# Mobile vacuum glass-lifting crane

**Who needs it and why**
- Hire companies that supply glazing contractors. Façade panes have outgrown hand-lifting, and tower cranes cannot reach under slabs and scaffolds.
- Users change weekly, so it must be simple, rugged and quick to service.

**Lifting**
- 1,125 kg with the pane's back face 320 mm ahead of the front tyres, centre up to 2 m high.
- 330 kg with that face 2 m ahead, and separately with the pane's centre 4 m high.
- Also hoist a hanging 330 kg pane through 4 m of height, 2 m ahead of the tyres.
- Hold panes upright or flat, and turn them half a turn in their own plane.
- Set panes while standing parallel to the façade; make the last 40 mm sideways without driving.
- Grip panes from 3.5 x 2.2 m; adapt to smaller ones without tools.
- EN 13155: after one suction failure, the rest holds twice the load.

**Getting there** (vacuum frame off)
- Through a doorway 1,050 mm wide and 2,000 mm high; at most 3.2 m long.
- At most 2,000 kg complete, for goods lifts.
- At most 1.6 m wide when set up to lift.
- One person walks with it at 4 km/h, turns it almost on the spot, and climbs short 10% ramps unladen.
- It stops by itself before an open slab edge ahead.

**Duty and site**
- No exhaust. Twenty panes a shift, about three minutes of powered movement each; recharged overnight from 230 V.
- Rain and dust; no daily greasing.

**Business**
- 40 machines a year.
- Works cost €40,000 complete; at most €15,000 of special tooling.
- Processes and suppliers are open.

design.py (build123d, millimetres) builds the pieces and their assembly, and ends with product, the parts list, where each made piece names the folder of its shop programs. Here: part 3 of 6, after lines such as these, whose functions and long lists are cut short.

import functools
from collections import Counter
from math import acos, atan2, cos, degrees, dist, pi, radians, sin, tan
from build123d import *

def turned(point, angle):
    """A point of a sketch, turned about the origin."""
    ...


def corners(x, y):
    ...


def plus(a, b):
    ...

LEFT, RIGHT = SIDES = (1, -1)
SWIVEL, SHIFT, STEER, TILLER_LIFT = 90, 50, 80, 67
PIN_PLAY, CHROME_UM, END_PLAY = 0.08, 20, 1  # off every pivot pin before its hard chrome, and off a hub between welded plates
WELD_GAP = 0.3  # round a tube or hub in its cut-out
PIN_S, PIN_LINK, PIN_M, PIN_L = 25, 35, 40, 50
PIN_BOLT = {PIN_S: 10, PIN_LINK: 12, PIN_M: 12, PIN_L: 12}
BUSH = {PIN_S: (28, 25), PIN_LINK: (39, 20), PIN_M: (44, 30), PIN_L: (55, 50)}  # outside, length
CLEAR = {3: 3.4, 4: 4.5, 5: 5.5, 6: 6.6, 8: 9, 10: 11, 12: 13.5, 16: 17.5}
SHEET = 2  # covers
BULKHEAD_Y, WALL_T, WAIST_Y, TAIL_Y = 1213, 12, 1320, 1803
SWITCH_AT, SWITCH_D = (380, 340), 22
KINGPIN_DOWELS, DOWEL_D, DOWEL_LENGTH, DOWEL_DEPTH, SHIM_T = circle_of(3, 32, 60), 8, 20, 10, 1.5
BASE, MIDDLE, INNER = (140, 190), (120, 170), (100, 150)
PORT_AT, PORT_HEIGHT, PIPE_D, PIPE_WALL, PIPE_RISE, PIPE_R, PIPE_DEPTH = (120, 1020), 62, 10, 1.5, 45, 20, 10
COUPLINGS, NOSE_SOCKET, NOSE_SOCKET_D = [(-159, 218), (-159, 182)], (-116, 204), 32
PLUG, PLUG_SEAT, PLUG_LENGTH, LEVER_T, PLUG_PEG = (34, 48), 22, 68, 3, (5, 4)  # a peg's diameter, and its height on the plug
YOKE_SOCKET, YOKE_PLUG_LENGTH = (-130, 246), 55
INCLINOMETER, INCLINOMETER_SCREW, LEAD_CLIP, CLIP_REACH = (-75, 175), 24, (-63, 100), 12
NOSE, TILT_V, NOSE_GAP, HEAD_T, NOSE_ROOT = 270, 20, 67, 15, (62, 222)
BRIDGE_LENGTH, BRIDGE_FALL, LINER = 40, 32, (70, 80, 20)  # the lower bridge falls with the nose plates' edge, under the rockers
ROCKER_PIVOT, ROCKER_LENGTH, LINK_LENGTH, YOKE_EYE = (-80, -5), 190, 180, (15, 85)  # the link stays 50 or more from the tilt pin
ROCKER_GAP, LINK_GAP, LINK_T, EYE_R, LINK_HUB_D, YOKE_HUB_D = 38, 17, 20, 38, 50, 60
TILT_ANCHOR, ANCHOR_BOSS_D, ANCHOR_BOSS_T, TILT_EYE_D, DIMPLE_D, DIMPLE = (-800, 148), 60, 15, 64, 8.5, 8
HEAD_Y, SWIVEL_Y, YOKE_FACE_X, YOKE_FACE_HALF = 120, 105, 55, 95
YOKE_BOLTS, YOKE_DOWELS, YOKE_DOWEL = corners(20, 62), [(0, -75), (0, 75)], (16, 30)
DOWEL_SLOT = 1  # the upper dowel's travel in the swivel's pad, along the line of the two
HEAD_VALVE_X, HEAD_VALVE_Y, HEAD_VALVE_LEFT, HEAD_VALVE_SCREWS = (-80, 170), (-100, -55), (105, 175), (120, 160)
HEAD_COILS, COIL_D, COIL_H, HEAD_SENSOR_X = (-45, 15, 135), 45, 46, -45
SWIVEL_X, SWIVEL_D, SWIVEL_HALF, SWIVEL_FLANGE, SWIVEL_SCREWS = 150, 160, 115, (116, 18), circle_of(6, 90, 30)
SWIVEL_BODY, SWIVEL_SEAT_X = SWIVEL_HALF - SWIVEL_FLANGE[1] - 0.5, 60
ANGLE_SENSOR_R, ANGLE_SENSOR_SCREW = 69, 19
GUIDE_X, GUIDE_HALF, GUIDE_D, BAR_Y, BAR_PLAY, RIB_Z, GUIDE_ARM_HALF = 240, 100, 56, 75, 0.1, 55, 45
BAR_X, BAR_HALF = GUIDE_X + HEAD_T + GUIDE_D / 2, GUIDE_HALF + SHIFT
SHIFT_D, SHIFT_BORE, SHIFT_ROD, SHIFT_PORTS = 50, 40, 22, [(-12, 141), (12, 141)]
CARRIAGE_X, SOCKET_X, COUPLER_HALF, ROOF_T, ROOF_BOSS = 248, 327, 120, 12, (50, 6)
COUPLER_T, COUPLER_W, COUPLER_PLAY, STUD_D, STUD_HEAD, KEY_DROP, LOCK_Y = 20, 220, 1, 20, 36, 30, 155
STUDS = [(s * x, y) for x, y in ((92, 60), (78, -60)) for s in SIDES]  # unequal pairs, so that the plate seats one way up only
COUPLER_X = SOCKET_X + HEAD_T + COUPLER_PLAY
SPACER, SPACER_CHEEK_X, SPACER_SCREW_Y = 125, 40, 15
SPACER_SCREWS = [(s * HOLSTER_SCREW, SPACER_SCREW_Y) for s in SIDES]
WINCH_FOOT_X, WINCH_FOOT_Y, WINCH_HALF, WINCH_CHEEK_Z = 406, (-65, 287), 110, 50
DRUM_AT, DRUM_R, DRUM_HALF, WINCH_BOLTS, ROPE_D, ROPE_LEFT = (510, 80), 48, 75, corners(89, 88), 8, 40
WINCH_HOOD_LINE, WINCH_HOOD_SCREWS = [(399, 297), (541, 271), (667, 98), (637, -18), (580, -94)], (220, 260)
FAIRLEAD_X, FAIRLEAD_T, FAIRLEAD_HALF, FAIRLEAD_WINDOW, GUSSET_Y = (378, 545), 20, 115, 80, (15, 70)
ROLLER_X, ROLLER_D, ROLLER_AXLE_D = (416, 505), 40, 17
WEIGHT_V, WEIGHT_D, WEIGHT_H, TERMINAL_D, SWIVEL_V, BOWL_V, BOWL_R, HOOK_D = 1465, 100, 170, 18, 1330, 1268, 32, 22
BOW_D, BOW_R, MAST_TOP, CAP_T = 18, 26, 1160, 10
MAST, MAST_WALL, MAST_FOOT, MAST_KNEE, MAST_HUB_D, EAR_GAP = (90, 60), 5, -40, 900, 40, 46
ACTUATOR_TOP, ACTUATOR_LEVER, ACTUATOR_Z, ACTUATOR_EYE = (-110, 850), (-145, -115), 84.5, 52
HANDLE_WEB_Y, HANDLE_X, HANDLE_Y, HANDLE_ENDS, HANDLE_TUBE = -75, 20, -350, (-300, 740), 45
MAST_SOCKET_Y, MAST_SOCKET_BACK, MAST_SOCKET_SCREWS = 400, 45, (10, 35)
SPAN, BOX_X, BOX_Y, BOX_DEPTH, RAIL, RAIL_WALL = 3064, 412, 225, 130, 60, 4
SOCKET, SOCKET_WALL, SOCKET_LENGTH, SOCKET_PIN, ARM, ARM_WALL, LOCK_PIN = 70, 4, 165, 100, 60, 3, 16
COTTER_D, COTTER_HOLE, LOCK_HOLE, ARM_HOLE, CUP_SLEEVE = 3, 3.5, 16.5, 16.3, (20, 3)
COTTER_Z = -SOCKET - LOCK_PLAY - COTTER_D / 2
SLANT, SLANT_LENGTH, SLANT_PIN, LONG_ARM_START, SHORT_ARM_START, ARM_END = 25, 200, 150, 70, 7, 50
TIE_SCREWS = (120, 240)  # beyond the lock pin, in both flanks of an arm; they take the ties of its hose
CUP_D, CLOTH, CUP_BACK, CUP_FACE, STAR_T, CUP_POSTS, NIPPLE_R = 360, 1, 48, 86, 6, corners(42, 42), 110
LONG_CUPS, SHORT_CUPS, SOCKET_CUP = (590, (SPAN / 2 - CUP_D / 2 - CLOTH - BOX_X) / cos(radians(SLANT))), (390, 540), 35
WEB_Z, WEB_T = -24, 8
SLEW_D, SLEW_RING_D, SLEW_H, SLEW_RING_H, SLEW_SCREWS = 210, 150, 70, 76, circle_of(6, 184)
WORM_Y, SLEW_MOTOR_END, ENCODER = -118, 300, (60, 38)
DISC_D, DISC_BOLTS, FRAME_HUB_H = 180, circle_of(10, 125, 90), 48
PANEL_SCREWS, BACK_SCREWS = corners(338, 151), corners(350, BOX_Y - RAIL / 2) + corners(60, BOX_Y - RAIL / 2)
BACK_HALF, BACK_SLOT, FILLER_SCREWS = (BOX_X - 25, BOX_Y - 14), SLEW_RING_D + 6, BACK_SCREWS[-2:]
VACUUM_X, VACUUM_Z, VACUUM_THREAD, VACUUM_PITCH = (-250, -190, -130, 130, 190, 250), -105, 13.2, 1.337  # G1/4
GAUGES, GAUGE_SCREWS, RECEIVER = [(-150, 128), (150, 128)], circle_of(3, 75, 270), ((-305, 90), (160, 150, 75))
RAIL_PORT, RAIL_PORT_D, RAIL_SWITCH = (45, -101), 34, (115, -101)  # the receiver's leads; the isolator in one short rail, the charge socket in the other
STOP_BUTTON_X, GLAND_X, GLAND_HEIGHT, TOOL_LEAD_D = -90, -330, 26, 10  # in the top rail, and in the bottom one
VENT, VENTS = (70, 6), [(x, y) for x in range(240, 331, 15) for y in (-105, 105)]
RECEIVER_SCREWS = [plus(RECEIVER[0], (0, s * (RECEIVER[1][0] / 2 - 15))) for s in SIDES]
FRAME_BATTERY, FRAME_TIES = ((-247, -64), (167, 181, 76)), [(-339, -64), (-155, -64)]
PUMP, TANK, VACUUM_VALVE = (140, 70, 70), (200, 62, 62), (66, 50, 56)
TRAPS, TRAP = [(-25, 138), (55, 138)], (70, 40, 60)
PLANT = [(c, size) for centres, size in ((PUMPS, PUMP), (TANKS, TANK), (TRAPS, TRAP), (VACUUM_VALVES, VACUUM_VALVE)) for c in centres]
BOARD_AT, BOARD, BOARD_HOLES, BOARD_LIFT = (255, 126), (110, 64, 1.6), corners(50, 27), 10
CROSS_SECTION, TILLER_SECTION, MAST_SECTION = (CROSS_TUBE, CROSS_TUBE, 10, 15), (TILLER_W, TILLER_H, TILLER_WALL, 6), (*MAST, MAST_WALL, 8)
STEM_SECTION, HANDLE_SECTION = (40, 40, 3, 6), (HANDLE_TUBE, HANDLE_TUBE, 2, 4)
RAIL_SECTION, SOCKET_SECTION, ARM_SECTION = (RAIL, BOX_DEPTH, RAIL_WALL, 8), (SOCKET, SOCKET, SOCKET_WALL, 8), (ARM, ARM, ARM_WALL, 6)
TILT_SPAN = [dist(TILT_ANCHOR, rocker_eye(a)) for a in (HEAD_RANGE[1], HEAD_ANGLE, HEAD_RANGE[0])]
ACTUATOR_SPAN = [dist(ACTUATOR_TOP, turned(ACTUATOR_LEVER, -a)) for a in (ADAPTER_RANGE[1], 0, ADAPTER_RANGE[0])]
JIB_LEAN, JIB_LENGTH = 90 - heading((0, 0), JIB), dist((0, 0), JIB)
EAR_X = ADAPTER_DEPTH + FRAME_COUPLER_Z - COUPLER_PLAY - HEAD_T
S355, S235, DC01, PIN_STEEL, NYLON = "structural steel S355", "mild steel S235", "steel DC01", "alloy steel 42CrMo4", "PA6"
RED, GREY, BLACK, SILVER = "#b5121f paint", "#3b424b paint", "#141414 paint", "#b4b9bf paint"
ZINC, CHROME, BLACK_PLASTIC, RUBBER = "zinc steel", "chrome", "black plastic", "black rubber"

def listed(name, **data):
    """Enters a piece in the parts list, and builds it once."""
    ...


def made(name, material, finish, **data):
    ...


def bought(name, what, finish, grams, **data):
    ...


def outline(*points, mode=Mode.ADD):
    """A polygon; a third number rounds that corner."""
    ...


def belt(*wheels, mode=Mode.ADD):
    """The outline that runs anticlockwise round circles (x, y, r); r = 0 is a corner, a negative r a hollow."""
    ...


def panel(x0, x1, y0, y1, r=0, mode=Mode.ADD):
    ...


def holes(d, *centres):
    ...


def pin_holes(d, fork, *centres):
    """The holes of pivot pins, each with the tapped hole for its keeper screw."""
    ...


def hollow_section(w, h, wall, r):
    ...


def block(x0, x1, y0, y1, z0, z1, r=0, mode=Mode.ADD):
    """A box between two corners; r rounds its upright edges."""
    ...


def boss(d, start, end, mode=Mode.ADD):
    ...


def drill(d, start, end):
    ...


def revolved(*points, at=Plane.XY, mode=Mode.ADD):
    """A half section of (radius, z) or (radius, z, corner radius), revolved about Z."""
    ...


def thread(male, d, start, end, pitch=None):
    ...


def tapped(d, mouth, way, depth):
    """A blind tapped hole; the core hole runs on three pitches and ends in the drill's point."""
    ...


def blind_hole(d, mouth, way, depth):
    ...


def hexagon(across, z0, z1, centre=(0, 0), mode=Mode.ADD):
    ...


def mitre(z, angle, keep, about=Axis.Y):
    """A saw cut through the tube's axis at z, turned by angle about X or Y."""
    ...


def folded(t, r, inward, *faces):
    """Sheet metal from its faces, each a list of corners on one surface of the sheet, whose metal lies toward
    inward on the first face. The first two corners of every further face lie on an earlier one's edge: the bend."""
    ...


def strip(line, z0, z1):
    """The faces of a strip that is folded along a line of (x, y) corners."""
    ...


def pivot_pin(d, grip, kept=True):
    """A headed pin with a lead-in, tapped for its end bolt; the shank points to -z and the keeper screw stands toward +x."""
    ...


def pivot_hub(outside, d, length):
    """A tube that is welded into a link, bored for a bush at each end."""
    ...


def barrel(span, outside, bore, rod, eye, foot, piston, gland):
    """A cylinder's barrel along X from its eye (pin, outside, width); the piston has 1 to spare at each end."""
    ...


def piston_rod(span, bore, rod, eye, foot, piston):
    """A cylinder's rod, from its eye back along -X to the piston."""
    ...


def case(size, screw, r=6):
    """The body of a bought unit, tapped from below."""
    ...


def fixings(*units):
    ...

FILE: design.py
@made("Telescope pipe", "stainless steel 304", "stainless steel")
def make_telescope_pipe():
    rise, run = PIPE_DEPTH + PIPE_RISE, PORT_AT[1] - PORT_AT[0]
    with BuildPart() as part:
        with BuildLine(Plane.YZ):
            FilletPolyline((0, 0), (rise, 0), (rise, run), (0, run), radius=PIPE_R)
        with BuildSketch(Plane.XZ):
            Circle(PIPE_D / 2)
            Circle(PIPE_D / 2 - PIPE_WALL, mode=Mode.SUBTRACT)
        sweep()
    return part.part


@bought("Quick coupling", "flat-face hydraulic quick coupling 3/8, bulkhead M22 x 1.5", ZINC, 320)
def make_quick_coupling():
    with BuildPart() as part:
        revolved((0, -45), (SWITCH_D / 2, -45), (SWITCH_D / 2, 0), (12, 0), (12, 30), (15.5, 32), (15.5, 75), (12, 77), (12, 115), (0, 115))
        for z in (0, 16, 84, 103):
            hexagon(27, z, z + 12)
        thread(True, SWITCH_D, (0, 0, 0), (0, 0, -45), 1.5)
    return part.part


# Winch and frame each keep their lead and its plug. The frame's plug goes into the mast's socket, or into the nose socket when the frame is on the head
CONNECTOR = "keyed multi-pin connector with locking lever, 2 x 100 A and 12 x 10 A, IP67"


def socket_housing(back):
    """The two cheeks of its lever are closed over the plug's pegs."""
    w, h, peg = PLUG[0] / 2, PLUG[1] / 2, PLUG_SEAT + PLUG_PEG[1]
    block(-8, 8, -h - LEVER_T, h + LEVER_T, 8, peg + 7, 2)
    block(-w, w, -h, h, PLUG_SEAT, peg + 7, mode=Mode.SUBTRACT)
    drill(PLUG_PEG[0], *[(0, s * PLUG[1], peg) for s in SIDES])
    block(-w, w, -h, h, -back, PLUG_SEAT, 8)


@bought("Nose socket", CONNECTOR, "#8b8f94 paint", 220)
def make_nose_socket():
    with BuildPart() as part:
        socket_housing(0)
        boss(NOSE_SOCKET_D, (0, 0, 0), (0, 0, -30))
        thread(True, NOSE_SOCKET_D, (0, 0, 0), (0, 0, -30), 1.5)
    return part.part


@bought("Mast socket", CONNECTOR, "#8b8f94 paint", 260)
def make_mast_socket():
    with BuildPart() as part:
        socket_housing(MAST_SOCKET_BACK)
        for z in MAST_SOCKET_SCREWS:
            drill(CLEAR[5], (-PLUG[0], 0, -z), (PLUG[0], 0, -z))
    return part.part


@bought("Tool plug", CONNECTOR, "#8b8f94 paint", 200)
def make_tool_plug():
    w, h, hood = PLUG[0] / 2, PLUG[1] / 2, PLUG_LENGTH - 20
    with BuildPart() as part:
        block(-w, w, -h, h, 0, 8, 8)
        boss(PLUG_PEG[0], *[(0, s * (h + LEVER_T), PLUG_PEG[1]) for s in SIDES])
        block(1 - w, w - 1, 1 - h, h - 1, 8, hood, 7)
        hexagon(27, hood, hood + 10)  # gland
        boss(26, (0, 0, hood), (0, 0, PLUG_LENGTH))
    return part.part


@bought("Yoke socket", "keyed twelve-pole socket and plug, 5 A, IP67, bulkhead M22 x 1.5", "#8b8f94 paint", 90)
def make_yoke_socket():  # the head's valves and sensors stay on it whatever tool is fitted
    r = SWITCH_D / 2
    with BuildPart() as part:
        revolved((0, -30), (r, -30), (r, 0), (13, 0), (13, 8), (10, 8), (10, 14), (12, 15), (12, 32), (9, 34), (8, YOKE_PLUG_LENGTH), (0, YOKE_PLUG_LENGTH))
        thread(True, SWITCH_D, (0, 0, 0), (0, 0, -30), 1.5)
    return part.part


# ---------------------------------------------------------------- Nose and tilt linkage
TILT_CYLINDER = "tilt cylinder 75/32 x 285, 250 bar, with PTFE-lined rod eye, both ports in the gland and double holding valve"


@made("Nose plate", S355, RED)
def make_nose_plate():
    with BuildPart() as part:
        with BuildSketch():
            belt((0, 0, 45), (-NOSE + 30, NOSE_ROOT[1] - 12, 12), *[(-NOSE, v, 0) for v in NOSE_ROOT[::-1]], (*ROCKER_PIVOT, 45))
            pin_holes(PIN_M, "tilt", (0, 0))
            pin_holes(PIN_LINK, "rocker", ROCKER_PIVOT)
        extrude(amount=HEAD_T)
    return part.part


@made("Nose bridge", S355, RED)
def make_nose_bridge():  # two of them, welded through to the collar, close the root of the nose plates into a box
    with BuildPart() as part:
        with BuildSketch():
            panel(-NOSE_GAP, NOSE_GAP, 0, BRIDGE_LENGTH)
        extrude(amount=HEAD_T)
    return part.part


@made("Mouth liner", S355, RED)
def make_mouth_liner():  # it leads a bridge's load into the inner tube; the grooves between it and the tube's sides are welded full
    with BuildPart() as part:
        with BuildSketch():
            panel(-LINER[0] / 2, LINER[0] / 2, -LINER[1], 0)
        extrude(amount=LINER[2])
    return part.part


@bought("Tilt barrel", TILT_CYLINDER, BLACK, 7000)
def make_tilt_barrel():
    with BuildPart() as part:
        barrel(TILT_SPAN, 86, 75, 32, (PIN_M, TILT_EYE_D, INNER[0] - 2 * ANCHOR_BOSS_T - END_PLAY), 50, 40, 45)
        drill(8, (0, 0, 0), (0, -TILT_EYE_D / 2, 0))
        thread(False, 8, (0, -TILT_EYE_D / 2, 0), (0, -PIN_M / 2, 0))
    return part.part


@bought("Tilt rod", TILT_CYLINDER, CHROME, 4600)
def make_tilt_rod():
    with BuildPart() as part:
        piston_rod(TILT_SPAN, 75, 32, (PIN_LINK, 62, 2 * LINK_GAP - 1), 50, 40)
    return part.part


@made("Tilt anchor pin", PIN_STEEL, CHROME)
def make_tilt_anchor_pin():  # flush with the tube; a set screw in the barrel's eye enters its hole, so that it turns in the bushes
    r, half = (PIN_M - PIN_PLAY) / 2, INNER[0] / 2 - 0.5
    with BuildPart() as part:
        revolved((0, -half), (r - 1, -half), (r, 2 - half), (r, half - 2), (r - 1, half), (0, half))
        blind_hole(DIMPLE_D, (0, -r, 0), (0, 1, 0), DIMPLE)
    return part.part


@made("Anchor boss", S355, RED)
def make_anchor_boss():  # welded flush into the inner tube
    with BuildPart() as part:
        with BuildSketch():
            Circle(ANCHOR_BOSS_D / 2)
            holes(BUSH[PIN_M][0], (0, 0))
        extrude(amount=ANCHOR_BOSS_T)
    return part.part


@listed("Set screw M8x20", bought="ISO4026 M8x20")
def make_set_screw():
    with BuildPart() as part:
        boss(8, (0, 0, 0), (0, 0, -20))
        hexagon(4, -4, 0, mode=Mode.SUBTRACT)
    return part.part


@made("Tilt pin", PIN_STEEL, CHROME)
def make_tilt_pin():
    return pivot_pin(PIN_M, 2 * (NOSE_GAP + HEAD_T))


@made("Rocker pin", PIN_STEEL, CHROME)
def make_rocker_pin():
    return pivot_pin(PIN_LINK, 2 * (NOSE_GAP + HEAD_T))


@made("Link pin", PIN_STEEL, CHROME)
def make_link_pin():
    return pivot_pin(PIN_LINK, 2 * (ROCKER_GAP + HEAD_T))


@made("Rocker plate", S355, ZINC)
def make_rocker_plate():
    """Curved, so that it clears the yoke at both ends of the tilt."""
    with BuildPart() as part:
        with BuildSketch():
            belt((0, 0, 32), (62, -51, -43), (ROCKER_LENGTH, 0, EYE_R), (70, 4, 44))
            holes(LINK_HUB_D + WELD_GAP, (0, 0))
            pin_holes(PIN_LINK, "rod", (ROCKER_LENGTH, 0))
        extrude(amount=HEAD_T)
    return part.part


@made("Rocker hub", S355, ZINC)
def make_rocker_hub():
    return pivot_hub(LINK_HUB_D, PIN_LINK, 2 * NOSE_GAP - END_PLAY)


@made("Link plate", S355, ZINC)
def make_link_plate():
    """Waisted, so that it clears the yoke's hub."""
    hollows = [(x, s * 50, -25) for s in (-1, 1) for x in (50, LINK_LENGTH - 50)[::-s]]
    with BuildPart() as part:
        with BuildSketch():
            belt((0, 0, EYE_R), *hollows[:2], (LINK_LENGTH, 0, EYE_R), *hollows[2:])
            holes(LINK_HUB_D + WELD_GAP, (0, 0))
            holes(BUSH[PIN_LINK][0], (LINK_LENGTH, 0))
        extrude(amount=LINK_T)
    return part.part


@made("Link hub", S355, ZINC)
def make_link_hub():
    return pivot_hub(LINK_HUB_D, PIN_LINK, 2 * ROCKER_GAP - END_PLAY)


# ---------------------------------------------------------------- Yoke, swivel and side shift
ROTARY_ACTUATOR = "helical hydraulic rotary actuator, bore 130, 180 degrees, 3000 N m at 250 bar, bearings for 8 kN m, with holding valve, a hole and a slot for 16 dowels in its pad and a pole ring in its upper flange"
SHIFT_CYLINDER = "side-shift cylinder 40/22 x 100, 250 bar, both ports in the gland"


@made("Yoke plate", S355, GREY)
def make_yoke_plate():
    with BuildPart() as part:
        with BuildSketch():
            belt((0, 0, 40), (YOKE_FACE_X, SWIVEL_Y - YOKE_FACE_HALF, 0), (YOKE_FACE_X, SWIVEL_Y + YOKE_FACE_HALF, 0), (*YOKE_EYE, EYE_R), (-54, 58, -33))
            holes(YOKE_HUB_D + WELD_GAP, (0, 0))
            pin_holes(PIN_LINK, "yoke", YOKE_EYE)
        extrude(amount=HEAD_T)
    return part.part


@made("Yoke hub", S355, GREY)
def make_yoke_hub():
    return pivot_hub(YOKE_HUB_D, PIN_M, 2 * NOSE_GAP - END_PLAY)


@made("Yoke face", S355, GREY)
def make_yoke_face():
    """Two dowels take the swivel's twist off the screws. Its arm reaches round the nose plate and carries the diverter valves."""
    w, h, seat, (near, far) = ROCKER_GAP + HEAD_T + 5, YOKE_FACE_HALF, HEAD_VALVE_Y[1] - SWIVEL_Y, HEAD_VALVE_LEFT
    with BuildPart() as part:
        with BuildSketch():
            outline((w, h, 5), (-w, h, 5), (-w, -h, 5), (30, -h, 10), (w, seat + 52, 10), (86, seat + 52, 3), (near - 8, seat), (far, seat), (far, seat + 45, 8), (near + 4, seat + 45, 10), (94, seat + 90, 10), (w, seat + 90, 10))
            holes(CLEAR[12], *YOKE_BOLTS)
            holes(YOKE_DOWEL[0], *YOKE_DOWELS)
        extrude(amount=HEAD_T)
        for left in HEAD_VALVE_SCREWS:
            tapped(6, (left, seat, HEAD_T / 2), (0, 1, 0), 17)
    return part.part


@bought("Head valve", "hydraulic manifold for three cartridge valves, 250 bar", "aluminium", 2100)
def make_head_valve():
    near, far = HEAD_VALVE_LEFT
    with BuildPart() as part:
        block(*HEAD_VALVE_X, *HEAD_VALVE_Y, -far, -near, 3)
        for x in HEAD_COILS:
            hexagon(22, -far - 9, -far, (x, sum(HEAD_VALVE_Y) / 2))  # port plug
            tapped(16, (x, HEAD_VALVE_Y[1], -(near + far) / 2), (0, -1, 0), 26)
        for left in HEAD_VALVE_SCREWS:
            drill(CLEAR[6], *[(YOKE_FACE_X + HEAD_T / 2, y, -left) for y in HEAD_VALVE_Y])
        for s in SIDES:
            tapped(5, (HEAD_SENSOR_X + s * INCLINOMETER_SCREW, HEAD_VALVE_Y[0], -(near + far) / 2), (0, 1, 0), 10)
    return part.part


@bought("Cartridge valve", "screw-in solenoid diverter valve, 24 V 29 W", BLACK_PLASTIC, 350)
def make_cartridge_valve():
    with BuildPart() as part:
        revolved((0, -22), (8, -22), (8, 0), (COIL_D / 2, 0), (COIL_D / 2, COIL_H - 8, 3), (14, COIL_H - 8), (14, COIL_H, 2), (0, COIL_H))
        block(-14, 14, 15, 45, 6, 34, 3)  # plug
        thread(True, 16, (0, 0, 0), (0, 0, -22))
    return part.part

@bought("Swivel housing", ROTARY_ACTUATOR, GREY, 21000)
def make_swivel_housing():
    half, pad = SWIVEL_BODY, YOKE_FACE_X + HEAD_T - SWIVEL_X
    with BuildPart() as part:
        revolved((35.1, -half), (SWIVEL_D / 2 - 0.5, -half, 3), (SWIVEL_D / 2 - 0.5, half, 3), (35.1, half), at=Plane.XZ)
        block(pad, -45, 5 - half, half - 5, -38, 38)
        for z, y in YOKE_BOLTS:
            tapped(12, (pad, y, z), (1, 0, 0), 22)
        lower, upper = [(y, z) for z, y in YOKE_DOWELS]
        with BuildSketch(Plane.YZ.offset(pad)):
            with Locations(lower):
                Circle(YOKE_DOWEL[0] / 2)
            with Locations(upper):
                SlotCenterToCenter(DOWEL_SLOT, YOKE_DOWEL[0])
        extrude(amount=YOKE_DOWEL[1] - HEAD_T + 1, mode=Mode.SUBTRACT)
        for s in SIDES:
            tapped(5, (-ANGLE_SENSOR_R, half, s * ANGLE_SENSOR_SCREW), (0, -1, 0), 10)
    return part.part


@bought("Angle sensor", "two-channel absolute angle sensor for a pole ring, CAN 24 V 1 W, two holes for M5", BLACK_PLASTIC, 60)
def make_angle_sensor():  # it reads the swivel's flange across a gap of 1
    with BuildPart() as part:
        block(-26, 26, -10, 10, 0, 8, 4)
        block(-13, 13, -10, 10, 8, 18, 2)
        for s in SIDES:
            drill(CLEAR[5], (s * ANGLE_SENSOR_SCREW, 0, 0), (s * ANGLE_SENSOR_SCREW, 0, 8))
    return part.part


@bought("Swivel shaft", ROTARY_ACTUATOR, "steel", 10000)
def make_swivel_shaft():
    d, t = SWIVEL_FLANGE
    with BuildPart() as part:
        boss(70, (0, -SWIVEL_HALF, 0), (0, SWIVEL_HALF, 0))
        for s in SIDES:
            boss(d, (0, s * SWIVEL_HALF, 0), (0, s * (SWIVEL_HALF - t), 0))
            for x, z in SWIVEL_SCREWS:
                drill(12, (x, s * SWIVEL_HALF, z), (x, s * (SWIVEL_HALF - t + 1), z))
                thread(False, 12, (x, s * SWIVEL_HALF, z), (x, s * (SWIVEL_HALF - t + 1), z))
    return part.part


@made("Guide arm", S355, GREY)
def make_guide_arm():
    """Its seat is milled after welding and left bare: the fork is then 3 wider than the swivel, and its faces are parallel."""
    r = SWIVEL_FLANGE[0] / 2
    with BuildPart() as part:
        with BuildSketch():
            belt((0, 0, r), (GUIDE_X - SWIVEL_X, -GUIDE_ARM_HALF, 0), (GUIDE_X - SWIVEL_X, GUIDE_ARM_HALF, 0))
            holes(CLEAR[12], *SWIVEL_SCREWS)
        extrude(amount=HEAD_T)
        block(-r - 1, SWIVEL_SEAT_X, -r - 1, r + 1, HEAD_T - SHIM_T, HEAD_T, mode=Mode.SUBTRACT)
    return part.part


@made("Swivel shim", DC01, ZINC)
def make_swivel_shim():  # kept in steps of 0.1, and chosen to fill the fork, so that the screws bend nothing
    with BuildPart() as part:
        with BuildSketch():
            Circle(SWIVEL_FLANGE[0] / 2)
            holes(CLEAR[12], *SWIVEL_SCREWS)
        extrude(amount=SHIM_T)
    return part.part


@made("Guide back", S355, GREY)
def make_guide_back():
    """Narrow at the bottom, where it swings past the diverter valves."""
    w, h = RIB_Z + HEAD_T + 8, SWIVEL_HALF + HEAD_T
    half = [(GUIDE_ARM_HALF, -h), (GUIDE_ARM_HALF, 20 - h, 8), (w, 55 - h, 8), (w, h, 8)]
    with BuildPart() as part:
        with BuildSketch():
            outline(*half, *[(-x, *rest) for x, *rest in half[::-1]])
        extrude(amount=HEAD_T)
    return part.part


@made("Guide tube", S355, GREY)
def make_guide_tube():
    """Welded into both ribs, and along its outer groove to the guide's back, which takes its pull."""
    return pivot_hub(GUIDE_D, PIN_M, 2 * GUIDE_HALF)


def guide_rib():
    panel(-GUIDE_D / 2, GUIDE_D / 2 + 6, 12 - BAR_Y, BAR_Y - 12)
    holes(GUIDE_D, (0, -BAR_Y), (0, BAR_Y))


@made("Closed guide rib", S355, GREY)
def make_closed_guide_rib():
    with BuildPart() as part:
        with BuildSketch():
            guide_rib()
            holes(CLEAR[12], (0, 0))
        extrude(amount=HEAD_T)
    return part.part


@made("Open guide rib", S355, GREY)
def make_open_guide_rib():
    with BuildPart() as part:
        with BuildSketch():
            guide_rib()
            with Locations((-GUIDE_D / 2, 0)):
                SlotCenterToCenter(GUIDE_D, SHIFT_D + 0.4, mode=Mode.SUBTRACT)
        extrude(amount=HEAD_T)
    return part.part


@bought("Shift barrel", SHIFT_CYLINDER, BLACK, 1200)
def make_shift_barrel():
    with BuildPart() as part:
        revolved((0, 0), (SHIFT_D / 2, 0), (SHIFT_D / 2, 152), (SHIFT_ROD / 2 + 0.1, 152), (SHIFT_ROD / 2 + 0.1, 142), (SHIFT_BORE / 2, 142), (SHIFT_BORE / 2, 26), (0, 26))
        tapped(12, (0, 0, 0), (0, 0, 1), 17)
    return part.part


@bought("Shift rod", SHIFT_CYLINDER, CHROME, 500)
def make_shift_rod():
    piston = 27 + SHIFT - RIB_Z - BAR_HALF
    with BuildPart() as part:
        boss(SHIFT_ROD, (0, 0, 0), (0, 0, piston))
        boss(SHIFT_BORE - 0.2, (0, 0, piston), (0, 0, piston + 14))
        tapped(12, (0, 0, 0), (0, 0, -1), 20)
    return part.part


@made("Guide bar", "steel C45", CHROME)
def make_guide_bar():
    """It passes through both carriage sides, between two washers."""
    r, half = (PIN_M - BAR_PLAY) / 2, BAR_HALF + HEAD_T
    with BuildPart() as part:
        revolved((0, -half), (r - 1, -half), (r, 2 - half), (r, half - 2), (r - 1, half), (0, half))
        for s in SIDES:
            tapped(PIN_BOLT[PIN_M], (0, 0, s * half), (0, 0, -s), 25)
    return part.part


@made("Carriage side", S355, GREY)
def make_carriage_side():
    with BuildPart() as part:
        with BuildSketch():
            outline((CARRIAGE_X - BAR_X, -COUPLER_HALF, 20), (SOCKET_X - BAR_X, -COUPLER_HALF), (SOCKET_X - BAR_X, COUPLER_HALF), (CARRIAGE_X - BAR_X, COUPLER_HALF))
            holes(PIN_M, (0, -BAR_Y), (0, BAR_Y))
            holes(CLEAR[12], (0, 0))
        extrude(amount=HEAD_T)
    return part.part


@made("Carriage roof", S355, GREY)
def make_carriage_roof():
    half = BAR_HALF + HEAD_T
    with BuildPart() as part:
        with BuildSketch():
            outline((SOCKET_X, -half), (SOCKET_X, half), (CARRIAGE_X, half), (CARRIAGE_X - 40, 30), (CARRIAGE_X - 40, -30), (CARRIAGE_X, -half))
        extrude(amount=ROOF_T)
    return part.part


@made("Roof boss", S355, GREY)
def make_roof_boss():
    with BuildPart() as part:
        with BuildSketch():
            Circle(ROOF_BOSS[0] / 2)
        extrude(amount=ROOF_BOSS[1])
    return part.part


# ---------------------------------------------------------------- Quick coupler: four studs drop into keyholes and a plunger locks them
def keyholes():
    """For the four studs, with the plunger's hole."""
    with Locations(*[(x, y + (KEY_DROP + COUPLER_PLAY) / 2) for x, y in STUDS]):
        SlotCenterToCenter(KEY_DROP, STUD_D + COUPLER_PLAY, 90, mode=Mode.SUBTRACT)
    holes(STUD_HEAD + 2, *[(x, y + KEY_DROP) for x, y in STUDS])
    holes(20, (0, LOCK_Y))


@made("Keyhole plate", S355, GREY)
def make_keyhole_plate():
    half, top = BAR_HALF + HEAD_T, COUPLER_HALF + ROOF_T
    with BuildPart() as part:
        with BuildSketch():
            outline((-half, -COUPLER_HALF, 5), (half, -COUPLER_HALF, 5), (half, top, 5), (75, top), (0, LOCK_Y + 34, 30), (-75, top), (-half, top, 5))
            keyholes()
            panel(-36, 36, -85, 85, 25, Mode.SUBTRACT)
        extrude(amount=HEAD_T)
    return part.part


@made("Spacer plate", S355, SILVER)
def make_spacer_plate():
    """The spacer's front, narrow enough to hang between the rear cover's screw and the lashing eye."""
    half, top = COUPLER_W / 2 + 12, COUPLER_HALF
    with BuildPart() as part:
        with BuildSketch():
            outline((-half, -COUPLER_HALF, 5), (half, -COUPLER_HALF, 5), (half, top, 5), (75, top), (0, LOCK_Y + 34, 30), (-75, top), (-half, top, 5))
            keyholes()
            holes(CLEAR[8], *SPACER_SCREWS)
            panel(-28, 28, -85, 85, 25, Mode.SUBTRACT)
        extrude(amount=HEAD_T)
    return part.part


@made("Spacer cheek", S355, SILVER)
def make_spacer_cheek():  # it stands inside the stud heads, and ends below the plunger's knob
    with BuildPart() as part:
        with BuildSketch():
            panel(COUPLER_PLAY + COUPLER_T - SPACER, -HEAD_T, 10 - COUPLER_HALF, 100)
        extrude(amount=WALL_T)
    return part.part


@bought("Spacer knob", "round knob screw M8 x 30", BLACK_PLASTIC, 34)
def make_spacer_knob():
    with BuildPart() as part:
        revolved((0, -30), (4, -30), (4, 0), (9, 0), (9, 10), (17, 13), (17, 24, 4), (0, 24))
        thread(True, 8, (0, 0, 0), (0, 0, -30))
    return part.part


@made("Coupler plate", S355, SILVER)
def make_coupler_plate():
    h = COUPLER_W / 2
    with BuildPart() as part:
        with BuildSketch():
            outline((-h, -COUPLER_HALF, 15), (h, -COUPLER_HALF, 15), (h, COUPLER_HALF - 15, 15), (0, LOCK_Y + 34, 30), (-h, COUPLER_HALF - 15, 15))
            holes(16, *STUDS)
            holes(11.5, (0, LOCK_Y))
            holes(90, (0, 0))
        extrude(amount=COUPLER_T)
    return part.part


@made("Coupler stud", S355, SILVER)
def make_coupler_stud():
    neck, head, end = -HEAD_T - COUPLER_PLAY, STUD_HEAD / 2, COUPLER_T - 8  # a plug weld fills the rest of the hole
    with BuildPart() as part:
        revolved((0, neck - 8), (head - 1, neck - 8), (head, neck - 7), (head, neck), (STUD_D / 2, neck), (STUD_D / 2, 0), (7.9, 0), (7.9, end - 1), (6.9, end), (0, end))
    return part.part


@bought("Locking plunger", "index plunger M20 x 1.5, pin 10, with knob", BLACK_PLASTIC, 130)
def make_locking_plunger():
    with BuildPart() as part:
        revolved((0, -HEAD_T - 11), (4, -HEAD_T - 11), (5, -HEAD_T - 10), (5, 0.5 - HEAD_T), (10, 0.5 - HEAD_T), (10, 0), (8, 0), (8, 40), (17, 42), (17, 55, 5), (0, 55))
        hexagon(24, 0, 12)
        thread(True, 20, (0, 0, 0), (0, 0, 0.5 - HEAD_T), 1.5)
    return part.part


# ---------------------------------------------------------------- Winch
WINCH = "hoist winch 12.5 kN: motor 24 V 1.5 kW, planetary gearbox 200:1, load brake and limit switches"


@made("Winch cheek", S355, SILVER)
def make_winch_cheek():
    back = COUPLER_X + COUPLER_T
    with BuildPart() as part:
        with BuildSketch():
            outline((back, HEAD_Y - 110), (WINCH_FOOT_X, WINCH_FOOT_Y[0] + 20), (WINCH_FOOT_X, HEAD_Y + 80), (back, HEAD_Y + 110))
        extrude(amount=WALL_T)
    return part.part


@made("Winch foot", S355, SILVER)
def make_winch_foot():
    """x to the left, y up, z forward."""
    with BuildPart() as part:
        with BuildSketch():
            panel(-WINCH_HALF, WINCH_HALF, *WINCH_FOOT_Y)
            panel(-FAIRLEAD_WINDOW, FAIRLEAD_WINDOW, WINCH_FOOT_Y[0] - 15, WINCH_FOOT_Y[0] + 15, 5, Mode.SUBTRACT)  # room for the rear roller
            panel(8 - WINCH_CHEEK_Z, WINCH_CHEEK_Z - 8, WINCH_FOOT_Y[0] + 50, WINCH_FOOT_Y[1] - 35, 30, Mode.SUBTRACT)
            holes(10, *[(x, DRUM_AT[1] + y) for x, y in WINCH_BOLTS])
        extrude(amount=HEAD_T)
        for s in SIDES:
            for y in WINCH_HOOD_SCREWS:
                tapped(6, (s * WINCH_HALF, y, HEAD_T / 2), (-s, 0, 0), 14)
    return part.part


@bought("Winch frame", WINCH, BLACK, 16000)
def make_winch_frame():
    foot, (z, y) = WINCH_FOOT_X + HEAD_T - DRUM_AT[0], WINCH_BOLTS[0]
    with BuildPart() as part:
        for s in SIDES:
            with BuildSketch(Plane.XY.offset(s * z)):
                belt((0, 0, 74), (foot, 70, 0), (foot, -70, 0))
                panel(foot, foot + 12, -y - 14, y + 14)
            extrude(amount=z - DRUM_HALF - 1, both=True)
            boss(14, (40, s * 62, -z), (40, s * 62, z))  # tie rods
        revolved((0, z), (72, z), (72, z + 45), (62, z + 50), (62, z + 195, 12), (0, z + 195))  # motor
        drill(40.2, (0, 0, -z), (0, 0, z))
        for b, a in WINCH_BOLTS:
            drill(CLEAR[10], (foot, a, b), (foot + 12, a, b))
    return part.part


@bought("Winch gearbox", WINCH, "#5a5e68 paint", 7000)
def make_winch_gearbox():
    z = DRUM_HALF + 1 - 2 * WINCH_BOLTS[0][0]
    with BuildPart() as part:
        revolved((0, z), (76, z), (76, z - 70, 8), (60, z - 75), (60, z - 135, 10), (0, z - 135))
        with Locations((0, 0, z - 35)), PolarLocations(76, 8):
            Cylinder(8, 60)
    return part.part


@bought("Winch drum", WINCH, "steel", 6000)
def make_winch_drum():
    half = [(DRUM_R, DRUM_HALF - 5), (65, DRUM_HALF - 5), (65, DRUM_HALF), (20, DRUM_HALF), (20, WINCH_BOLTS[0][0] - 1), (0, WINCH_BOLTS[0][0] - 1)]
    with BuildPart() as part:
        revolved(*half, *[(r, -z) for r, z in half[::-1]])
    return part.part


@made("Winch hood", DC01, RED)
def make_winch_hood():
    half, (back, top) = WINCH_HALF + SHEET, WINCH_HOOD_LINE[:2]
    near = [a + 0.97 * (b - a) for a, b in zip(back, top)]
    wings = [[(*back, s * half), (*near, s * half), (top[0] + 42, top[1] - 70, s * half), (back[0], top[1] - 70, s * half)] for s in SIDES]
    faces = strip(WINCH_HOOD_LINE, 5 - half, half - 5)
    with BuildPart() as part:
        folded(SHEET, SHEET, (0, -1, 0), strip([back, top], -half, half)[0], *faces[1:], *wings)
        for y in WINCH_HOOD_SCREWS:
            drill(CLEAR[6], (WINCH_FOOT_X + HEAD_T / 2, y, -half), (WINCH_FOOT_X + HEAD_T / 2, y, half))
    return part.part


@made("Fairlead", S355, SILVER)
def make_fairlead():
    """The frame of two guard rollers. The loaded rope runs free between them, as the controller holds the head level; they only catch a swing."""
    with BuildPart() as part:
        with BuildSketch():
            panel(*FAIRLEAD_X, -FAIRLEAD_HALF, FAIRLEAD_HALF, 8)
            panel(ROLLER_X[0] - ROLLER_D / 2 - 2, ROLLER_X[1] + ROLLER_D / 2 + 2, -FAIRLEAD_WINDOW, FAIRLEAD_WINDOW, 3, Mode.SUBTRACT)
        extrude(amount=FAIRLEAD_T)
        for x in ROLLER_X:
            drill(CLEAR[8], (x, -FAIRLEAD_HALF, FAIRLEAD_T / 2), (x, FAIRLEAD_HALF, FAIRLEAD_T / 2))
    return part.part


@made("Fairlead gusset", S355, SILVER)
def make_fairlead_gusset():
    """Welded to the foot's edge and along the fairlead, it bears the winch's whole pull on either roller."""
    low, front, (knee, top) = WINCH_FOOT_Y[0], WINCH_FOOT_X + HEAD_T, GUSSET_Y
    with BuildPart() as part:
        with BuildSketch():
            outline((FAIRLEAD_X[0] + 8, low), (FAIRLEAD_X[1] - 8, low), (FAIRLEAD_X[1] - 8, low + 10), (front, knee, 20), (front, top), (WINCH_FOOT_X, top))
        extrude(amount=FAIRLEAD_HALF - WINCH_HALF)
    return part.part


ROLLER = "hardened rope roller 40 x 156 on sealed needle bearings, its axle tapped M8"


@bought("Roller axle", ROLLER, "steel", 260)
def make_roller_axle():
    with BuildPart() as part:
        boss(ROLLER_AXLE_D, (0, 0, -FAIRLEAD_WINDOW), (0, 0, FAIRLEAD_WINDOW))
        for s in SIDES:
            boss(ROLLER_AXLE_D + 3, (0, 0, s * FAIRLEAD_WINDOW), (0, 0, s * (FAIRLEAD_WINDOW - 1.8)))
            tapped(8, (0, 0, s * FAIRLEAD_WINDOW), (0, 0, -s), 18)
    return part.part


@bought("Rope roller", ROLLER, "steel", 750)
def make_rope_roller():
    half, bore = FAIRLEAD_WINDOW - 2, ROLLER_AXLE_D / 2 + 0.03
    with BuildPart() as part:
        revolved((bore, -half), (ROLLER_D / 2, -half, 2), (ROLLER_D / 2, half, 2), (bore, half))
    return part.part


SWIVEL_HOOK = "swivel hook 2 t with swaged terminal for 8 mm rope"


@bought("Rope terminal", SWIVEL_HOOK, ZINC, 700)
def make_rope_terminal():
    r, top = TERMINAL_D / 2, WEIGHT_V + WEIGHT_H - SWIVEL_V
    with BuildPart() as part:
        revolved((8.1, 0), (18, 0), (18, 40), (12, 62), (12, WEIGHT_V - SWIVEL_V), (r, WEIGHT_V - SWIVEL_V), (r, top), (0, top), (0, 30.2), (13.1, 30.2), (13.1, 17.9), (8.1, 17.9))
    return part.part


@bought("Hook", SWIVEL_HOOK, RED, 900)
def make_hook():
    """Its bowl lies in the XZ plane and opens toward +x."""
    centre = BOWL_V - SWIVEL_V
    with BuildPart() as part:
        with BuildLine(Plane.XZ) as bowl:
            CenterArc((0, centre), BOWL_R, 95, 270)
        with BuildSketch(Plane(bowl.line @ 0, z_dir=bowl.line % 0)):
            Circle(HOOK_D / 2)
        sweep()
        revolved((0, centre + BOWL_R - 6), (9, centre + BOWL_R - 6), (15, -8), (15, -0.5), (8, -0.5), (8, 18), (13, 18), (13, 30), (0, 30))
    return part.part


@bought("Hook latch", SWIVEL_HOOK, ZINC, 3, flexible=True)
def make_hook_latch():
    with BuildPart() as part:
        with BuildSketch(Plane.XZ):
            outline((13, -14), (13.8, -14), (31, -48), (30.2, -48))
        extrude(amount=6, both=True)
        add(make_hook(), mode=Mode.SUBTRACT)
    return part.part


@made("Hook weight", S235, ZINC)
def make_hook_weight():
    r, bore = WEIGHT_D / 2, TERMINAL_D / 2 + 0.25
    with BuildPart() as part:
        revolved((bore, 0), (r - 2, 0), (r, 2), (r, WEIGHT_H - 2), (r - 2, WEIGHT_H), (bore, WEIGHT_H))
    return part.part


# ---------------------------------------------------------------- Tilt adapter
ACTUATOR = "electric linear actuator 12 V 180 W, 20 kN at 2.5 mm/s, stroke 300, with PTFE-lined eyes, brake, limit switches and stroke sensor"


@made("Mast", S355, GREY)
def make_mast():
    """Along z, with y toward the back."""
    with BuildPart() as part:
        with BuildSketch(Plane.XY.offset(MAST_FOOT)):
            hollow_section(*MAST_SECTION)
        extrude(amount=MAST_KNEE - MAST_FOOT + 30)
        mitre(MAST_KNEE, JIB_LEAN / 2, Keep.BOTTOM, Axis.X)
        drill(MAST_HUB_D + WELD_GAP, (-MAST[0], 0, 0), (MAST[0], 0, 0))
        for z in MAST_SOCKET_SCREWS:
            drill(5, (0, 0, MAST_SOCKET_Y + z), (-MAST[0], 0, MAST_SOCKET_Y + z))
    return part.part


@made("Mast jib", S355, GREY)
def make_mast_jib():
    with BuildPart() as part:
        with BuildSketch(Plane.XY.offset(-30)):
            hollow_section(*MAST_SECTION)
        extrude(amount=JIB_LENGTH + 80)
        mitre(0, -JIB_LEAN / 2, Keep.TOP, Axis.X)
        mitre(JIB_LENGTH, -JIB_LEAN, Keep.BOTTOM, Axis.X)
    return part.part


@made("Mast cap", S355, GREY)
def make_mast_cap():
    with BuildPart() as part:
        with BuildSketch():
            RectangleRounded(MAST[0] + 8, MAST[1] + 28, 8)
        extrude(amount=CAP_T)
    return part.part


BOW_RISE = BOWL_V - BOWL_R + HOOK_D / 2 + BOW_D / 2 - MAST_TOP - CAP_T


@made("Lifting bow", S355, GREY)
def make_lifting_bow():
    with BuildPart() as part:
        with BuildLine(Plane.XZ):
            Line((-BOW_R, 0), (-BOW_R, BOW_RISE - BOW_R))
            CenterArc((0, BOW_RISE - BOW_R), BOW_R, 180, -180)
            Line((BOW_R, BOW_RISE - BOW_R), (BOW_R, 0))
        with BuildSketch(), Locations((-BOW_R, 0)):
            Circle(BOW_D / 2)
        sweep()
    return part.part


@made("Mast hub", S355, GREY)
def make_mast_hub():
    return pivot_hub(MAST_HUB_D, PIN_S, 2 * EAR_GAP - END_PLAY)


@made("Actuator lug", S355, GREY)
def make_actuator_lug():
    x, y = ACTUATOR_TOP
    with BuildPart() as part:
        with BuildSketch():
            outline((x - 28, y - 28, 25), (15, y - 45, 8), (15, y + 32, 8), (x - 28, y + 32))
            holes(PIN_S, ACTUATOR_TOP)
        extrude(amount=WALL_T)
    return part.part


@made("Actuator roof", S235, GREY)
def make_actuator_roof():
    with BuildPart() as part:
        with BuildSketch():
            panel(ACTUATOR_TOP[0] - 40, -MAST[1] / 2, -120, 120, 6)
        extrude(amount=6)
    return part.part


@made("Adapter ear", S355, GREY)
def make_adapter_ear():
    with BuildPart() as part:
        with BuildSketch():
            belt((0, 0, 38), (*ACTUATOR_LEVER, 28), (EAR_X, -COUPLER_HALF + 10, 0), (EAR_X, COUPLER_HALF - 10, 0))
            pin_holes(PIN_S, "adapter", (0, 0))
            holes(PIN_S, ACTUATOR_LEVER)
            holes(110, (EAR_X - 75, 5))
        extrude(amount=WALL_T)
    return part.part


@made("Handle web", S355, GREY)
def make_handle_web():
    with BuildPart() as part:
        with BuildSketch():
            panel(-30, EAR_X, -EAR_GAP, EAR_GAP)
        extrude(amount=CAP_T)
    return part.part


@made("Handle stem", S235, GREY)
def make_handle_stem():
    with BuildPart() as part:
        with BuildSketch():
            hollow_section(*STEM_SECTION)
        extrude(amount=HANDLE_WEB_Y - HANDLE_Y - HANDLE_TUBE / 2)
        drill(5, (0, 0, 30), (40, 0, 30))  # vent
    return part.part


@made("Handle bar", S235, GREY)
def make_handle_bar():
    with BuildPart() as part:
        with BuildSketch():
            hollow_section(*HANDLE_SECTION)
        extrude(amount=HANDLE_ENDS[1] - HANDLE_ENDS[0])
    return part.part


def tube_plug(size, wall, r):
    with BuildPart() as part:
        block(-size / 2, size / 2, -size / 2, size / 2, 0, 4, r)
        block(wall - size / 2, size / 2 - wall, wall - size / 2, size / 2 - wall, -15, 0, r - wall)
    return part.part


@bought("Handle plug", "ribbed tube plug 45 x 45", BLACK_PLASTIC, 15, material="LDPE")
def make_handle_plug():
    return tube_plug(*HANDLE_SECTION[1:])


@made("Adapter pin", PIN_STEEL, CHROME)
def make_adapter_pin():
    return pivot_pin(PIN_S, 2 * (EAR_GAP + WALL_T))


@made("Actuator pin", PIN_STEEL, CHROME)
def make_actuator_pin():
    return pivot_pin(PIN_S, 2 * ACTUATOR_Z + ACTUATOR_EYE + 1, kept=False)


@bought("Actuator body", ACTUATOR, BLACK, 4800)
def make_actuator_body():
    with BuildPart() as part:
        barrel(ACTUATOR_SPAN, 50, 42, 30, (PIN_S, 46, ACTUATOR_EYE), 275, 30, 40)
        revolved((0, 50), (30, 50), (37, 60), (37, 262, 5), (0, 262), at=Plane.YZ)  # motor and gearbox
    return part.part


@bought("Actuator rod", ACTUATOR, CHROME, 1500)
def make_actuator_rod():
    with BuildPart() as part:
        piston_rod(ACTUATOR_SPAN, 42, 30, (PIN_S, 46, ACTUATOR_EYE), 275, 30)
    return part.part


# ---------------------------------------------------------------- Vacuum frame: box and sockets
def rail(half):
    """Along z with x outward and y toward the pane, mitred at both ends."""
    with BuildSketch() as section:
        hollow_section(*RAIL_SECTION)
    extrude(section.sketch, amount=half + 5, both=True)
    mitre(half - RAIL / 2, -45, Keep.BOTTOM)
    mitre(RAIL / 2 - half, 45, Keep.TOP)


def long_rail(device):
    with BuildPart() as part:
        rail(BOX_X)
        for d, z in [(SWITCH_D, device), *[(VACUUM_THREAD, x) for x in VACUUM_X]]:
            drill(d, (-RAIL, VACUUM_Z + BOX_DEPTH / 2, z), (RAIL, VACUUM_Z + BOX_DEPTH / 2, z))
        for z in [x for x, y in BACK_SCREWS if y > 0]:
            drill(4, (0, -BOX_DEPTH / 2, z), (0, RAIL_WALL - BOX_DEPTH / 2, z))
    return part.part


@made("Top rail", S355, GREY)
def make_top_rail():
    return long_rail(STOP_BUTTON_X)


@made("Long rail", S355, GREY)
def make_long_rail():
    return long_rail(-GLAND_X)


@made("Short rail", S355, GREY)
def make_short_rail():
    with BuildPart() as part:
        rail(BOX_Y)
        for d, (along, z) in ((RAIL_PORT_D, RAIL_PORT), (SWITCH_D, RAIL_SWITCH)):
            drill(d, *[(x, z + BOX_DEPTH / 2, along) for x in (-RAIL, RAIL)])
    return part.part


@made("Arm socket", S355, GREY)
def make_arm_socket():
    with BuildPart() as part:
        with BuildSketch():
            hollow_section(*SOCKET_SECTION)
        extrude(amount=SOCKET_LENGTH)
        drill(LOCK_HOLE, (-SOCKET, 0, SOCKET_PIN), (SOCKET, 0, SOCKET_PIN))
        drill(CLEAR[12], *[(0, s * SOCKET, SOCKET_LENGTH - SOCKET_CUP) for s in SIDES])
    return part.part


@made("Slant socket", S355, GREY)
def make_slant_socket():
    """Its pointed end sits in the corner between two other sockets."""
    with BuildPart() as part:
        with BuildSketch(Plane.XY.offset(-20)):
            hollow_section(*SOCKET_SECTION)
        extrude(amount=SLANT_LENGTH + 20)
        mitre(0, -SLANT, Keep.TOP)
        mitre(0, 90 - SLANT, Keep.TOP)
        drill(LOCK_HOLE, (-SOCKET, 0, SLANT_PIN), (SOCKET, 0, SLANT_PIN))
        drill(CLEAR[12], *[(0, s * SOCKET, SLANT_LENGTH - SOCKET_CUP) for s in SIDES])
    return part.part


@made("Tie lug", S355, GREY)
def make_tie_lug():
    with BuildPart() as part:
        with BuildSketch():
            outline((0, 0), (52, 0), (52, 22, 10), (22, 52, 10), (0, 52))
            holes(14, (24, 24))
        extrude(amount=8)
    return part.part


@made("Frame web", S355, GREY)
def make_frame_web():
    with BuildPart() as part:
        with BuildSketch():
            Rectangle(2 * (BOX_X - RAIL), 2 * (BOX_Y - RAIL))
            holes(SLEW_RING_D + 4, (0, 0))
            holes(CLEAR[10], *SLEW_SCREWS)
            holes(CLEAR[5], *fixings(*PLANT))
            holes(5, *PANEL_SCREWS, *FRAME_TIES)
            holes(3, *[plus(BOARD_AT, p) for p in BOARD_HOLES])
        extrude(amount=WEB_T)
    return part.part


@made("Front panel", DC01, RED)
def make_front_panel():
    with BuildPart() as part:
        with BuildSketch():
            RectangleRounded(2 * (BOX_X - RAIL) - 3, 2 * (BOX_Y - RAIL) - 3, 3)
            holes(DISC_D + 3, (0, 0))
            holes(CLEAR[5], *PANEL_SCREWS)
        extrude(amount=SHEET)
    return part.part


@made("Back panel", DC01, RED)
def make_back_panel():
    """Slotted from the hub downward, it slides up and off from behind the coupler; that opens the traps, pumps, fuses and battery."""
    x, y = BACK_HALF
    with BuildPart() as part:
        with BuildSketch():
            outline(*[(a * p, b * q) for a, b in corners(1, 1) for p, q in ((x, y - 14), (x - 14, y))[::a * b]])
            with Locations((0, -y / 2)):
                SlotCenterToCenter(y, BACK_SLOT, 90, mode=Mode.SUBTRACT)
            holes(CLEAR[5], *RECEIVER_SCREWS)
            holes(64, *GAUGES)
            holes(CLEAR[4], *[p for p in BACK_SCREWS if p not in FILLER_SCREWS], *[plus(g, p) for g in GAUGES for p in GAUGE_SCREWS])
            with Locations(*VENTS):
                SlotOverall(*VENT, rotation=90, mode=Mode.SUBTRACT)
        extrude(amount=SHEET)
    return part.part


@made("Back filler", DC01, RED)
def make_back_filler():  # it closes the panel's slot
    with BuildPart() as part:
        with BuildSketch():
            panel(1 - BACK_SLOT / 2, BACK_SLOT / 2 - 1, -BACK_HALF[1], -40)
            holes(BACK_SLOT, (0, 0))
            holes(CLEAR[4], *FILLER_SCREWS)
        extrude(amount=SHEET)
    return part.part


def standoff(d, length, across, stud):
    with BuildPart() as part:
        hexagon(across, 0, length)
        boss(d, (0, 0, 0), (0, 0, -stud))
        drill(d, (0, 0, length), (0, 0, 2))
        thread(True, d, (0, 0, 0), (0, 0, -stud))
        thread(False, d, (0, 0, length), (0, 0, 2))
    return part.part


@bought("Panel standoff", "hexagon standoff M5 x 14, male-female", ZINC, 8)
def make_panel_standoff():
    return standoff(5, -WEB_Z - WEB_T - SHEET, 10, 7)


@bought("Board standoff", "hexagon standoff M3 x 10, male-female", "brass", 2)
def make_board_standoff():
    return standoff(3, BOARD_LIFT, 5.5, 6)


# ---------------------------------------------------------------- Rotator
SLEW_DRIVE = "worm slewing drive, gearbox 62:1, self-locking, with 12 V 300 W gear motor, 1200 N m, and geared two-channel encoder with end switches"


@bought("Slew housing", SLEW_DRIVE, BLACK, 11000)
def make_slew_housing():
    z = -SLEW_H / 2
    with BuildPart() as part:
        boss(SLEW_D, (0, 0, 0), (0, 0, -SLEW_H))
        boss(62, (-105, WORM_Y, z), (115, WORM_Y, z))  # worm
        boss(68, (115, WORM_Y, z), (SLEW_MOTOR_END, WORM_Y, z))  # gear motor
        drill(SLEW_RING_D + 0.2, (0, 0, 0), (0, 0, -SLEW_H))
        for x, y in SLEW_SCREWS:
            tapped(10, (x, y, 0), (0, 0, -1), 22)
    return part.part


@bought("Slew encoder", SLEW_DRIVE, BLACK_PLASTIC, 300)
def make_slew_encoder():  # it counts the motor's turns, and its two cams cut the motor at half a turn of the frame each way
    d, length = ENCODER
    with BuildPart() as part:
        revolved((0, 0), (d / 2, 0), (d / 2, length, 4), (0, length))
    return part.part


@bought("Slew ring", SLEW_DRIVE, "steel", 5000)
def make_slew_ring():
    with BuildPart() as part:
        with BuildSketch():
            Circle(SLEW_RING_D / 2)
            holes(100, (0, 0))
            holes(CLEAR[10], *DISC_BOLTS)
        extrude(amount=-SLEW_RING_H)
    return part.part


@made("Front disc", "aluminium 6061-T6", GREY)
def make_front_disc():
    with BuildPart() as part:
        revolved((0, 0), (DISC_D / 2 - 1, 0), (DISC_D / 2, -1), (DISC_D / 2, -5), (SLEW_RING_D / 2, -5), (SLEW_RING_D / 2, WEB_Z), (0, WEB_Z))
        for x, y in DISC_BOLTS:
            drill(CLEAR[10], (x, y, 0), (x, y, WEB_Z))
    return part.part


@made("Frame hub", S355, SILVER)
def make_frame_hub():
    r = SLEW_RING_D / 2
    with BuildPart() as part:
        revolved((48, 0), (r, 0), (r, FRAME_HUB_H - 1), (r - 1, FRAME_HUB_H), (48, FRAME_HUB_H))
        for x, y in DISC_BOLTS:
            tapped(10, (x, y, FRAME_HUB_H), (0, 0, -1), 24)
    return part.part


# ---------------------------------------------------------------- Arms and cups
def arm(start, pin, cups):
    """Along z from its socket's root, with y toward the pane."""
    with BuildPart() as part:
        with BuildSketch(Plane.XY.offset(start)):
            hollow_section(*ARM_SECTION)
        extrude(amount=cups[-1] + ARM_END - start)
        for d, z in [(ARM_HOLE, pin), *[(6, pin + beyond) for beyond in TIE_SCREWS]]:
            drill(d, (-ARM, 0, z), (ARM, 0, z))
        for z in cups:
            drill(CUP_SLEEVE[0] + WELD_GAP, (0, -ARM, z), (0, ARM, z))
    return part.part


@made("Long arm", S355, RED)
def make_long_arm():
    return arm(LONG_ARM_START, SLANT_PIN, LONG_CUPS)


@made("Short arm", S355, RED)
def make_short_arm():
    return arm(SHORT_ARM_START, SOCKET_PIN, SHORT_CUPS)


@made("Cup sleeve", S235, RED)
def make_cup_sleeve():  # welded through the arm, so that the cup's bolt clamps solid steel
    d, wall = CUP_SLEEVE
    with BuildPart() as part:
        with BuildSketch():
            Circle(d / 2)
            holes(d - 2 * wall, (0, 0))
        extrude(amount=-ARM)
    return part.part


@bought("Arm plug", "ribbed tube plug 60 x 60", BLACK_PLASTIC, 25, material="LDPE")
def make_arm_plug():
    return tube_plug(*ARM_SECTION[1:])


@bought("Lock pin", "grip pin 16 x 85 with cross hole 3.5 at 73", ZINC, 170)
def make_lock_pin():
    r = LOCK_PIN / 2
    with BuildPart() as part:
        revolved((0, -SOCKET - 15), (r - 1.5, -SOCKET - 15), (r, -SOCKET - 11), (r, 0), (12, 0), (9, 10), (15, 18), (15, 22), (0, 22))
        drill(COTTER_HOLE, (-r, 0, COTTER_Z), (r, 0, COTTER_Z))
    return part.part


@bought("Spring cotter", "spring cotter clip 3, DIN 11024", ZINC, 6, material="spring steel", flexible=True)
def make_spring_cotter():
    wide, leg = (LOCK_PIN + COTTER_D) / 2, (COTTER_HOLE - COTTER_D) / 2
    with BuildPart() as part:
        with BuildLine(Plane.XY.offset(COTTER_Z)) as wire:
            FilletPolyline((-25, leg), (35, leg), (35, 14), (15, 14), (10, wide), (-4, wide), (-13, wide - 3), (-22, wide), radius=4)
        with BuildSketch(Plane(wire.line @ 0, z_dir=wire.line % 0)):
            Circle(COTTER_D / 2)
        sweep()
    return part.part


SUCTION_CUP = "suction cup 360, silicone-free rubber on an aluminium back, with four sprung posts and hose nipple"


@bought("Cup back", SUCTION_CUP, "aluminium", 1900)
def make_cup_back():
    with BuildPart() as part:
        revolved((0, CUP_BACK), (128, CUP_BACK), (140, CUP_BACK + 6), (140, CUP_BACK + 10), (0, CUP_BACK + 10))
        for x, y in CUP_POSTS:
            revolved((0, STAR_T), (8, STAR_T), (8, 22), (11, 24), (11, CUP_BACK), (0, CUP_BACK), at=Plane((x, y, 0)))
            tapped(8, (x, y, STAR_T), (0, 0, 1), 14)
        boss(15, (NIPPLE_R, 0, CUP_BACK), (NIPPLE_R, 0, CUP_BACK - 24))
        drill(6, (NIPPLE_R, 0, CUP_BACK + 10), (NIPPLE_R, 0, CUP_BACK - 24))
    return part.part


CUP_RIM = [(150, CUP_BACK + 10), (CUP_D / 2, CUP_FACE - 10), (CUP_D / 2, CUP_FACE)]


@bought("Cup pad", SUCTION_CUP, RUBBER, 1200, material="rubber EPDM")
def make_cup_pad():
    ribs = [p for r in (130, 90, 50) for p in ((r + 4, CUP_FACE - 12), (r, CUP_FACE - 8), (r - 4, CUP_FACE - 12))]
    with BuildPart() as part:
        revolved((0, CUP_BACK + 10), *CUP_RIM, (CUP_D / 2 - 5, CUP_FACE), (152, CUP_FACE - 12), *ribs, (0, CUP_FACE - 12))
        drill(6, (NIPPLE_R, 0, CUP_BACK), (NIPPLE_R, 0, CUP_FACE))
    return part.part

@made("Cup cover", "fabric", "#d4202c fabric")
def make_cup_cover():
    """A cloth cap, drawn in behind the cup's lip by its elastic hem; it comes off before a lift."""
    (r0, z0), (r1, z1), (_, z2) = CUP_RIM
    lean = atan2(z1 - z0, r1 - r0)
    with BuildPart() as part:
        revolved((0, z2), (r1, z2), (r1, z1), (r0, z0), (r0 + CLOTH * sin(lean), z0 - CLOTH * cos(lean)), (r1 + CLOTH, z1 - CLOTH * tan((pi / 2 - lean) / 2)), (r1 + CLOTH, z2 + CLOTH, CLOTH), (0, z2 + CLOTH))
    return part.part


@made("Cup star", S235, ZINC)
def make_cup_star():
    x = CUP_POSTS[0][0]
    with BuildPart() as part:
        with BuildSketch():
            belt(*[wheel for a in (0, 90, 180, 270) for wheel in ((*turned((x + 14, 0), a), -22), (*turned((x, x), a), 14))])
            holes(CLEAR[8], *CUP_POSTS)
            holes(CLEAR[12], (0, 0))
        extrude(amount=STAR_T)
    return part.part


@bought("Cup knob", "round knob nut M12, through", BLACK_PLASTIC, 45)
def make_cup_knob():
    with BuildPart() as part:
        revolved((6, 0), (13, 0), (13, 12), (22, 16), (22, 28, 4), (6, 28))
        thread(False, 12, (0, 0, 0), (0, 0, 28))
    return part.part


@bought("Vacuum coupling", "brass vacuum quick coupling, long bulkhead G1/4", "brass", 120)
def make_vacuum_coupling():
    r, end = VACUUM_THREAD / 2, -RAIL - 8
    with BuildPart() as part:
        revolved((3, end), (r, end), (r, 0), (9, 0), (9, 12), (12, 13), (12, 34), (7, 36), (7, 50), (3, 50))
        thread(True, VACUUM_THREAD, (0, 0, 0), (0, 0, end), VACUUM_PITCH)
    return part.part


# ---------------------------------------------------------------- Vacuum plant and radio
@bought("Vacuum pump", "diaphragm vacuum pump 12 V 30 W, 28 l/min, -0.85 bar, with check valve", BLACK, 1300)
def make_vacuum_pump():
    l, w, h = PUMP
    with BuildPart() as part:
        case((l, w, 14), 5)
        boss(54, (-5, 0, 40), (l / 2, 0, 40))
        block(-l / 2, -5, -w / 2, w / 2, 14, h, 8)
    return part.part


@bought("Vacuum tank", "vacuum reserve tank 0.6 l", "aluminium", 400)
def make_vacuum_tank():
    l, w, h = TANK
    with BuildPart() as part:
        revolved((0, -l / 2), (w / 2, -l / 2, 14), (w / 2, l / 2, 14), (0, l / 2), at=Plane((0, 0, h - w / 2 + 4), z_dir=(1, 0, 0)))
        case((l, 30, 18), 5)
    return part.part


@bought("Water trap", "vacuum water separator with filter, clear bowl and drain", "clear", 140)
def make_water_trap():
    with BuildPart() as part:
        case(TRAP, 5, 15)
    return part.part


@bought("Vacuum valve", "3/2 vacuum valve 12 V 5 W, open to the cups at rest, with vacuum switch, six cup ports and a gauge port on the cups' side", "aluminium", 450)
def make_vacuum_valve():
    with BuildPart() as part:
        case(VACUUM_VALVE, 5, 3)
    return part.part
